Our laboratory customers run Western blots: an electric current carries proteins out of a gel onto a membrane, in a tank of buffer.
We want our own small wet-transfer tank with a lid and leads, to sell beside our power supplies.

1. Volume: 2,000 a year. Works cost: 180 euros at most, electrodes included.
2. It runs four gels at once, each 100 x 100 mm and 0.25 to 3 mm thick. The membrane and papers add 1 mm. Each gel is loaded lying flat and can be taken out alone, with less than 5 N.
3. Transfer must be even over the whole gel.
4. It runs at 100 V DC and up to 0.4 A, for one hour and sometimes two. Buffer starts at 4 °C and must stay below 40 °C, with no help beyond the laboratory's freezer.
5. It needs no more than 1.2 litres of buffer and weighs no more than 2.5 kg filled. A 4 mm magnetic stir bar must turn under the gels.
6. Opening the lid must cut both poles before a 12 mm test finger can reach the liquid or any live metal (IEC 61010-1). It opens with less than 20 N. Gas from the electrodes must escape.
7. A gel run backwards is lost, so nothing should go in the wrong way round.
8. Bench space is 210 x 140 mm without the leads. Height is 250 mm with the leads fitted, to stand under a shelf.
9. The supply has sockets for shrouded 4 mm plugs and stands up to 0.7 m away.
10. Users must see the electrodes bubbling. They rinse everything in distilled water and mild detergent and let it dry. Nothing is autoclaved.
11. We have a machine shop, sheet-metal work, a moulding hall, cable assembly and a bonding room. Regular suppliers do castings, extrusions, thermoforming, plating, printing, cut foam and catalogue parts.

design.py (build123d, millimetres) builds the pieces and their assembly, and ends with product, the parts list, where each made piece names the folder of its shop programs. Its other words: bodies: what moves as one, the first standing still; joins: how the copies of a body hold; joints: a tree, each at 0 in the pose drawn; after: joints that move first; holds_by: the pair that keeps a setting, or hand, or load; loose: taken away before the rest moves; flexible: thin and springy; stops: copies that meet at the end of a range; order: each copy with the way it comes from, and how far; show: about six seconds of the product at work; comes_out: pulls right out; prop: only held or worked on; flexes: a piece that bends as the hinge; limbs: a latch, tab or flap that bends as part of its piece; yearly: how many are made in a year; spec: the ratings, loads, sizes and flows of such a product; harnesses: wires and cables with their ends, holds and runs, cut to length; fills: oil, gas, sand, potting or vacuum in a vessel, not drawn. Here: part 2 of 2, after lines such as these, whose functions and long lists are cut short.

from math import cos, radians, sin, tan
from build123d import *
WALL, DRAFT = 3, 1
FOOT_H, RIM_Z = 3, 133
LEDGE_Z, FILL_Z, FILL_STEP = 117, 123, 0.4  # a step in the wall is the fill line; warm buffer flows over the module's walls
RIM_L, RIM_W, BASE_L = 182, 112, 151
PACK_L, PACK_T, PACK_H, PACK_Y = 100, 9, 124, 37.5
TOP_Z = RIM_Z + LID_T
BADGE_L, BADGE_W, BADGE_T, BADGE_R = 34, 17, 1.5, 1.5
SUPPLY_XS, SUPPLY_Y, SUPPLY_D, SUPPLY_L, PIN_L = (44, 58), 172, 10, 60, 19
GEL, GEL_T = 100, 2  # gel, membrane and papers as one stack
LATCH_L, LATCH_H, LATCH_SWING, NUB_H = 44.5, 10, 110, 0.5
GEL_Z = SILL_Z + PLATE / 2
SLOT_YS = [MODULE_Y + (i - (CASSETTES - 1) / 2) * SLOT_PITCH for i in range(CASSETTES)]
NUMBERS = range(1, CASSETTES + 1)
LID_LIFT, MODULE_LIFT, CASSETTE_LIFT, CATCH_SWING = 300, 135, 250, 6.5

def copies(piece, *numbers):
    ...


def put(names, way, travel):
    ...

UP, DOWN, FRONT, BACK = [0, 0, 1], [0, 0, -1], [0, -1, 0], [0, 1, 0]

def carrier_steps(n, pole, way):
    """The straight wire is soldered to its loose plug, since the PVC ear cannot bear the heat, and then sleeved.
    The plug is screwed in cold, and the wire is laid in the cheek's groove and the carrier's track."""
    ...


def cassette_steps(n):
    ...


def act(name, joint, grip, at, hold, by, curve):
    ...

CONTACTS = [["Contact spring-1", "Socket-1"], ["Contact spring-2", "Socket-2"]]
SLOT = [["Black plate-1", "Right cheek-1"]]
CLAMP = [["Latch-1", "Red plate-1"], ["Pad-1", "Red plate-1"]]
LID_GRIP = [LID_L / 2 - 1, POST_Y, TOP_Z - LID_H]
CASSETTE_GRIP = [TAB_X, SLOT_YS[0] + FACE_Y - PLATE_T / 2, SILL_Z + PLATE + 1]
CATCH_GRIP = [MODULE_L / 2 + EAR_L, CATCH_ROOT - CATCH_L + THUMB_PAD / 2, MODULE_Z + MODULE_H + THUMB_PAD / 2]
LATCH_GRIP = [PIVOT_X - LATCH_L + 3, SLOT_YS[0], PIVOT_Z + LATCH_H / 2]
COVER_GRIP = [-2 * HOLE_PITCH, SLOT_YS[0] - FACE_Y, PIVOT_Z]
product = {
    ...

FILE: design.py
    "order": [
        {"put": ["Tank-1"]},
        put(copies("Foot", 1, 2, 3, 4), DOWN, 10),
        put(copies("Post", 1, 2), UP, 10), put(copies("Post screw", 1, 2), DOWN, 30),
        {"group": "module", "steps": [
            {"put": ["Left cheek-1", "Right cheek-1"]},
            *carrier_steps(1, "Anode", FRONT), *carrier_steps(2, "Cathode", BACK)]},
        put(["@module"], UP, MODULE_LIFT),
        *[step for n in NUMBERS for step in ({"group": f"cassette {n}", "steps": cassette_steps(n)}, put([f"@cassette {n}"], UP, MODULE_LIFT))],
        put(["Cooling pack-1"], UP, MODULE_LIFT),
        {"group": "lid", "steps": [
            {"put": ["Lid-1"]}, put(["Badge-1", *copies("Warning label", 1, 2)], UP, 10),
            {"group": "red end", "steps": [{"put": ["Socket-1"]}, put(["Diode-1"], UP, 10), put(["Red boot-1"], UP, 40)]}, put(["@red end"], UP, 15),
            {"group": "black end", "steps": [{"put": ["Socket-2"]}, put(["Black boot-1"], UP, 40)]}, put(["@black end"], UP, 15)]},
        put(["@lid"], UP, 45),
        put(["Red supply plug-1", "Black supply plug-1"], UP, 20),
    ],
    "show": [
        {"move": {"lid": 185}, "seconds": 1}, {"move": {"cassette 1": MODULE_LIFT}, "seconds": 0.9},
        {"move": {"latch 1": LATCH_SWING}, "seconds": 0.5}, {"move": {"cover 1": 80}, "seconds": 0.8},
        {"move": {"cover 1": 0}, "seconds": 0.8}, {"move": {"latch 1": 0}, "seconds": 0.5},
        {"move": {"cassette 1": 0}, "seconds": 0.9}, {"move": {"lid": 0}, "seconds": 1},
    ],
    "fills": [{"in": "Tank-1", "of": "water", "litres": 0.83}],
    "spec": {
        "volts": 100, "watts": 40, "range_c": [4, 45], "meets": ["water", "buffer"],
        "wetted": ["Tank-1", "Left cheek-1", "Right cheek-1", "Carrier-1", "Screw-1", "Anode-1", "Cathode-1", "Anode sleeve-1",
                   "Cathode sleeve-1", "Red plate-1", "Black plate-1", "Hinge strip-1", "Latch-1", "Pad-1", "Cooling pack-1"],
        "mates": [["Red supply plug-1", "4 mm plug"], ["Socket-1", "4 mm socket"]],
        "acts": [
            act("lift the lid, thumbs on the posts", "lid", "Lid-1", LID_GRIP, "Post-1", CONTACTS, [[0, 13], [1, 11.5], [10.5, 11.5], [15, 1.4], [40, 1.4]]),
            act("draw a cassette by its tab", "cassette 1", "Black plate-1", CASSETTE_GRIP, "Tank-1", SLOT, [[0, 1.7], [5, 1.5], [120, 1.3]]),
            act("swing the latch clear", "latch 1", "Latch-1", LATCH_GRIP, "Black plate-1", CLAMP,
                [[0, 3], [1.5, 11], [4, 4], [9, 3], [60, 1], [90, 0.1], [LATCH_SWING, 0.1]]),
            {"act": "lay gel and membrane on the pads with forceps", "mate": "gel 100 x 100", "grip": "Gel stack-1",
             "at": [0, SLOT_YS[0], GEL_Z + GEL / 2], "hold": "Black plate-1", "by": ["weight"], "curve": [[0, 0.2], [30, 0.2]], "source": "worked"},
            act("fold the cassette and squeeze the pads", "cover 1", "Red plate-1", COVER_GRIP, "Black plate-1", ["Hinge strip-1", CLAMP[1]],
                [[180, -0.5], [90, -0.2], [2, 0], [0, 16]]),
            act("swing the latch shut", "latch 1", "Latch-1", LATCH_GRIP, "Black plate-1", CLAMP,
                [[LATCH_SWING, 0.1], [90, 0.1], [60, 1], [9, 3], [6.5, 7], [4, 4], [1.5, 0], [0, 3]]),
            act("press a catch", "right catch", "Right cheek-1", CATCH_GRIP, "Tank-1", ["Right cheek-1"], [[0, 0], [CATCH_SWING, 5]]),
            act("lift the module", "module", "Right cheek-1", CATCH_GRIP, "Tank-1", [], [[0, 6.7], [MODULE_LIFT, 6.7]]),
            act("change the cooling pack", "pack", "Cooling pack-1", [PACK_L / 2 - 6, PACK_Y, FOOT_H + WALL + PACK_H - 4], "Tank-1", [],
                [[0, 1.1], [MODULE_LIFT, 1.1]]),
            act("press the lid on", "lid", "Lid-1", [0, -BADGE_W, TOP_Z], "Tank-1", CONTACTS, [[40, -1.4], [15, -1.4], [12, 11], [10.5, 9], [0, 9]]),
            {"act": "plug a lead into the supply", "mate": "4 mm socket", "grip": "Red supply plug-1", "at": [SUPPLY_XS[0], SUPPLY_Y - SUPPLY_L / 2, SUPPLY_D / 2],
             "by": ["contact spring"], "curve": [[0, 0], [3, 10], [PIN_L, 7]], "source": "worked"},
            {"act": "lift the tank and pour", "mate": "vessel 800 ml", "grip": "Tank-1", "at": [RIM_L / 2, 0, LEDGE_Z],
             "by": ["weight"], "curve": [[0, 11], [100, 11]], "source": "worked"},
        ],
    },
}
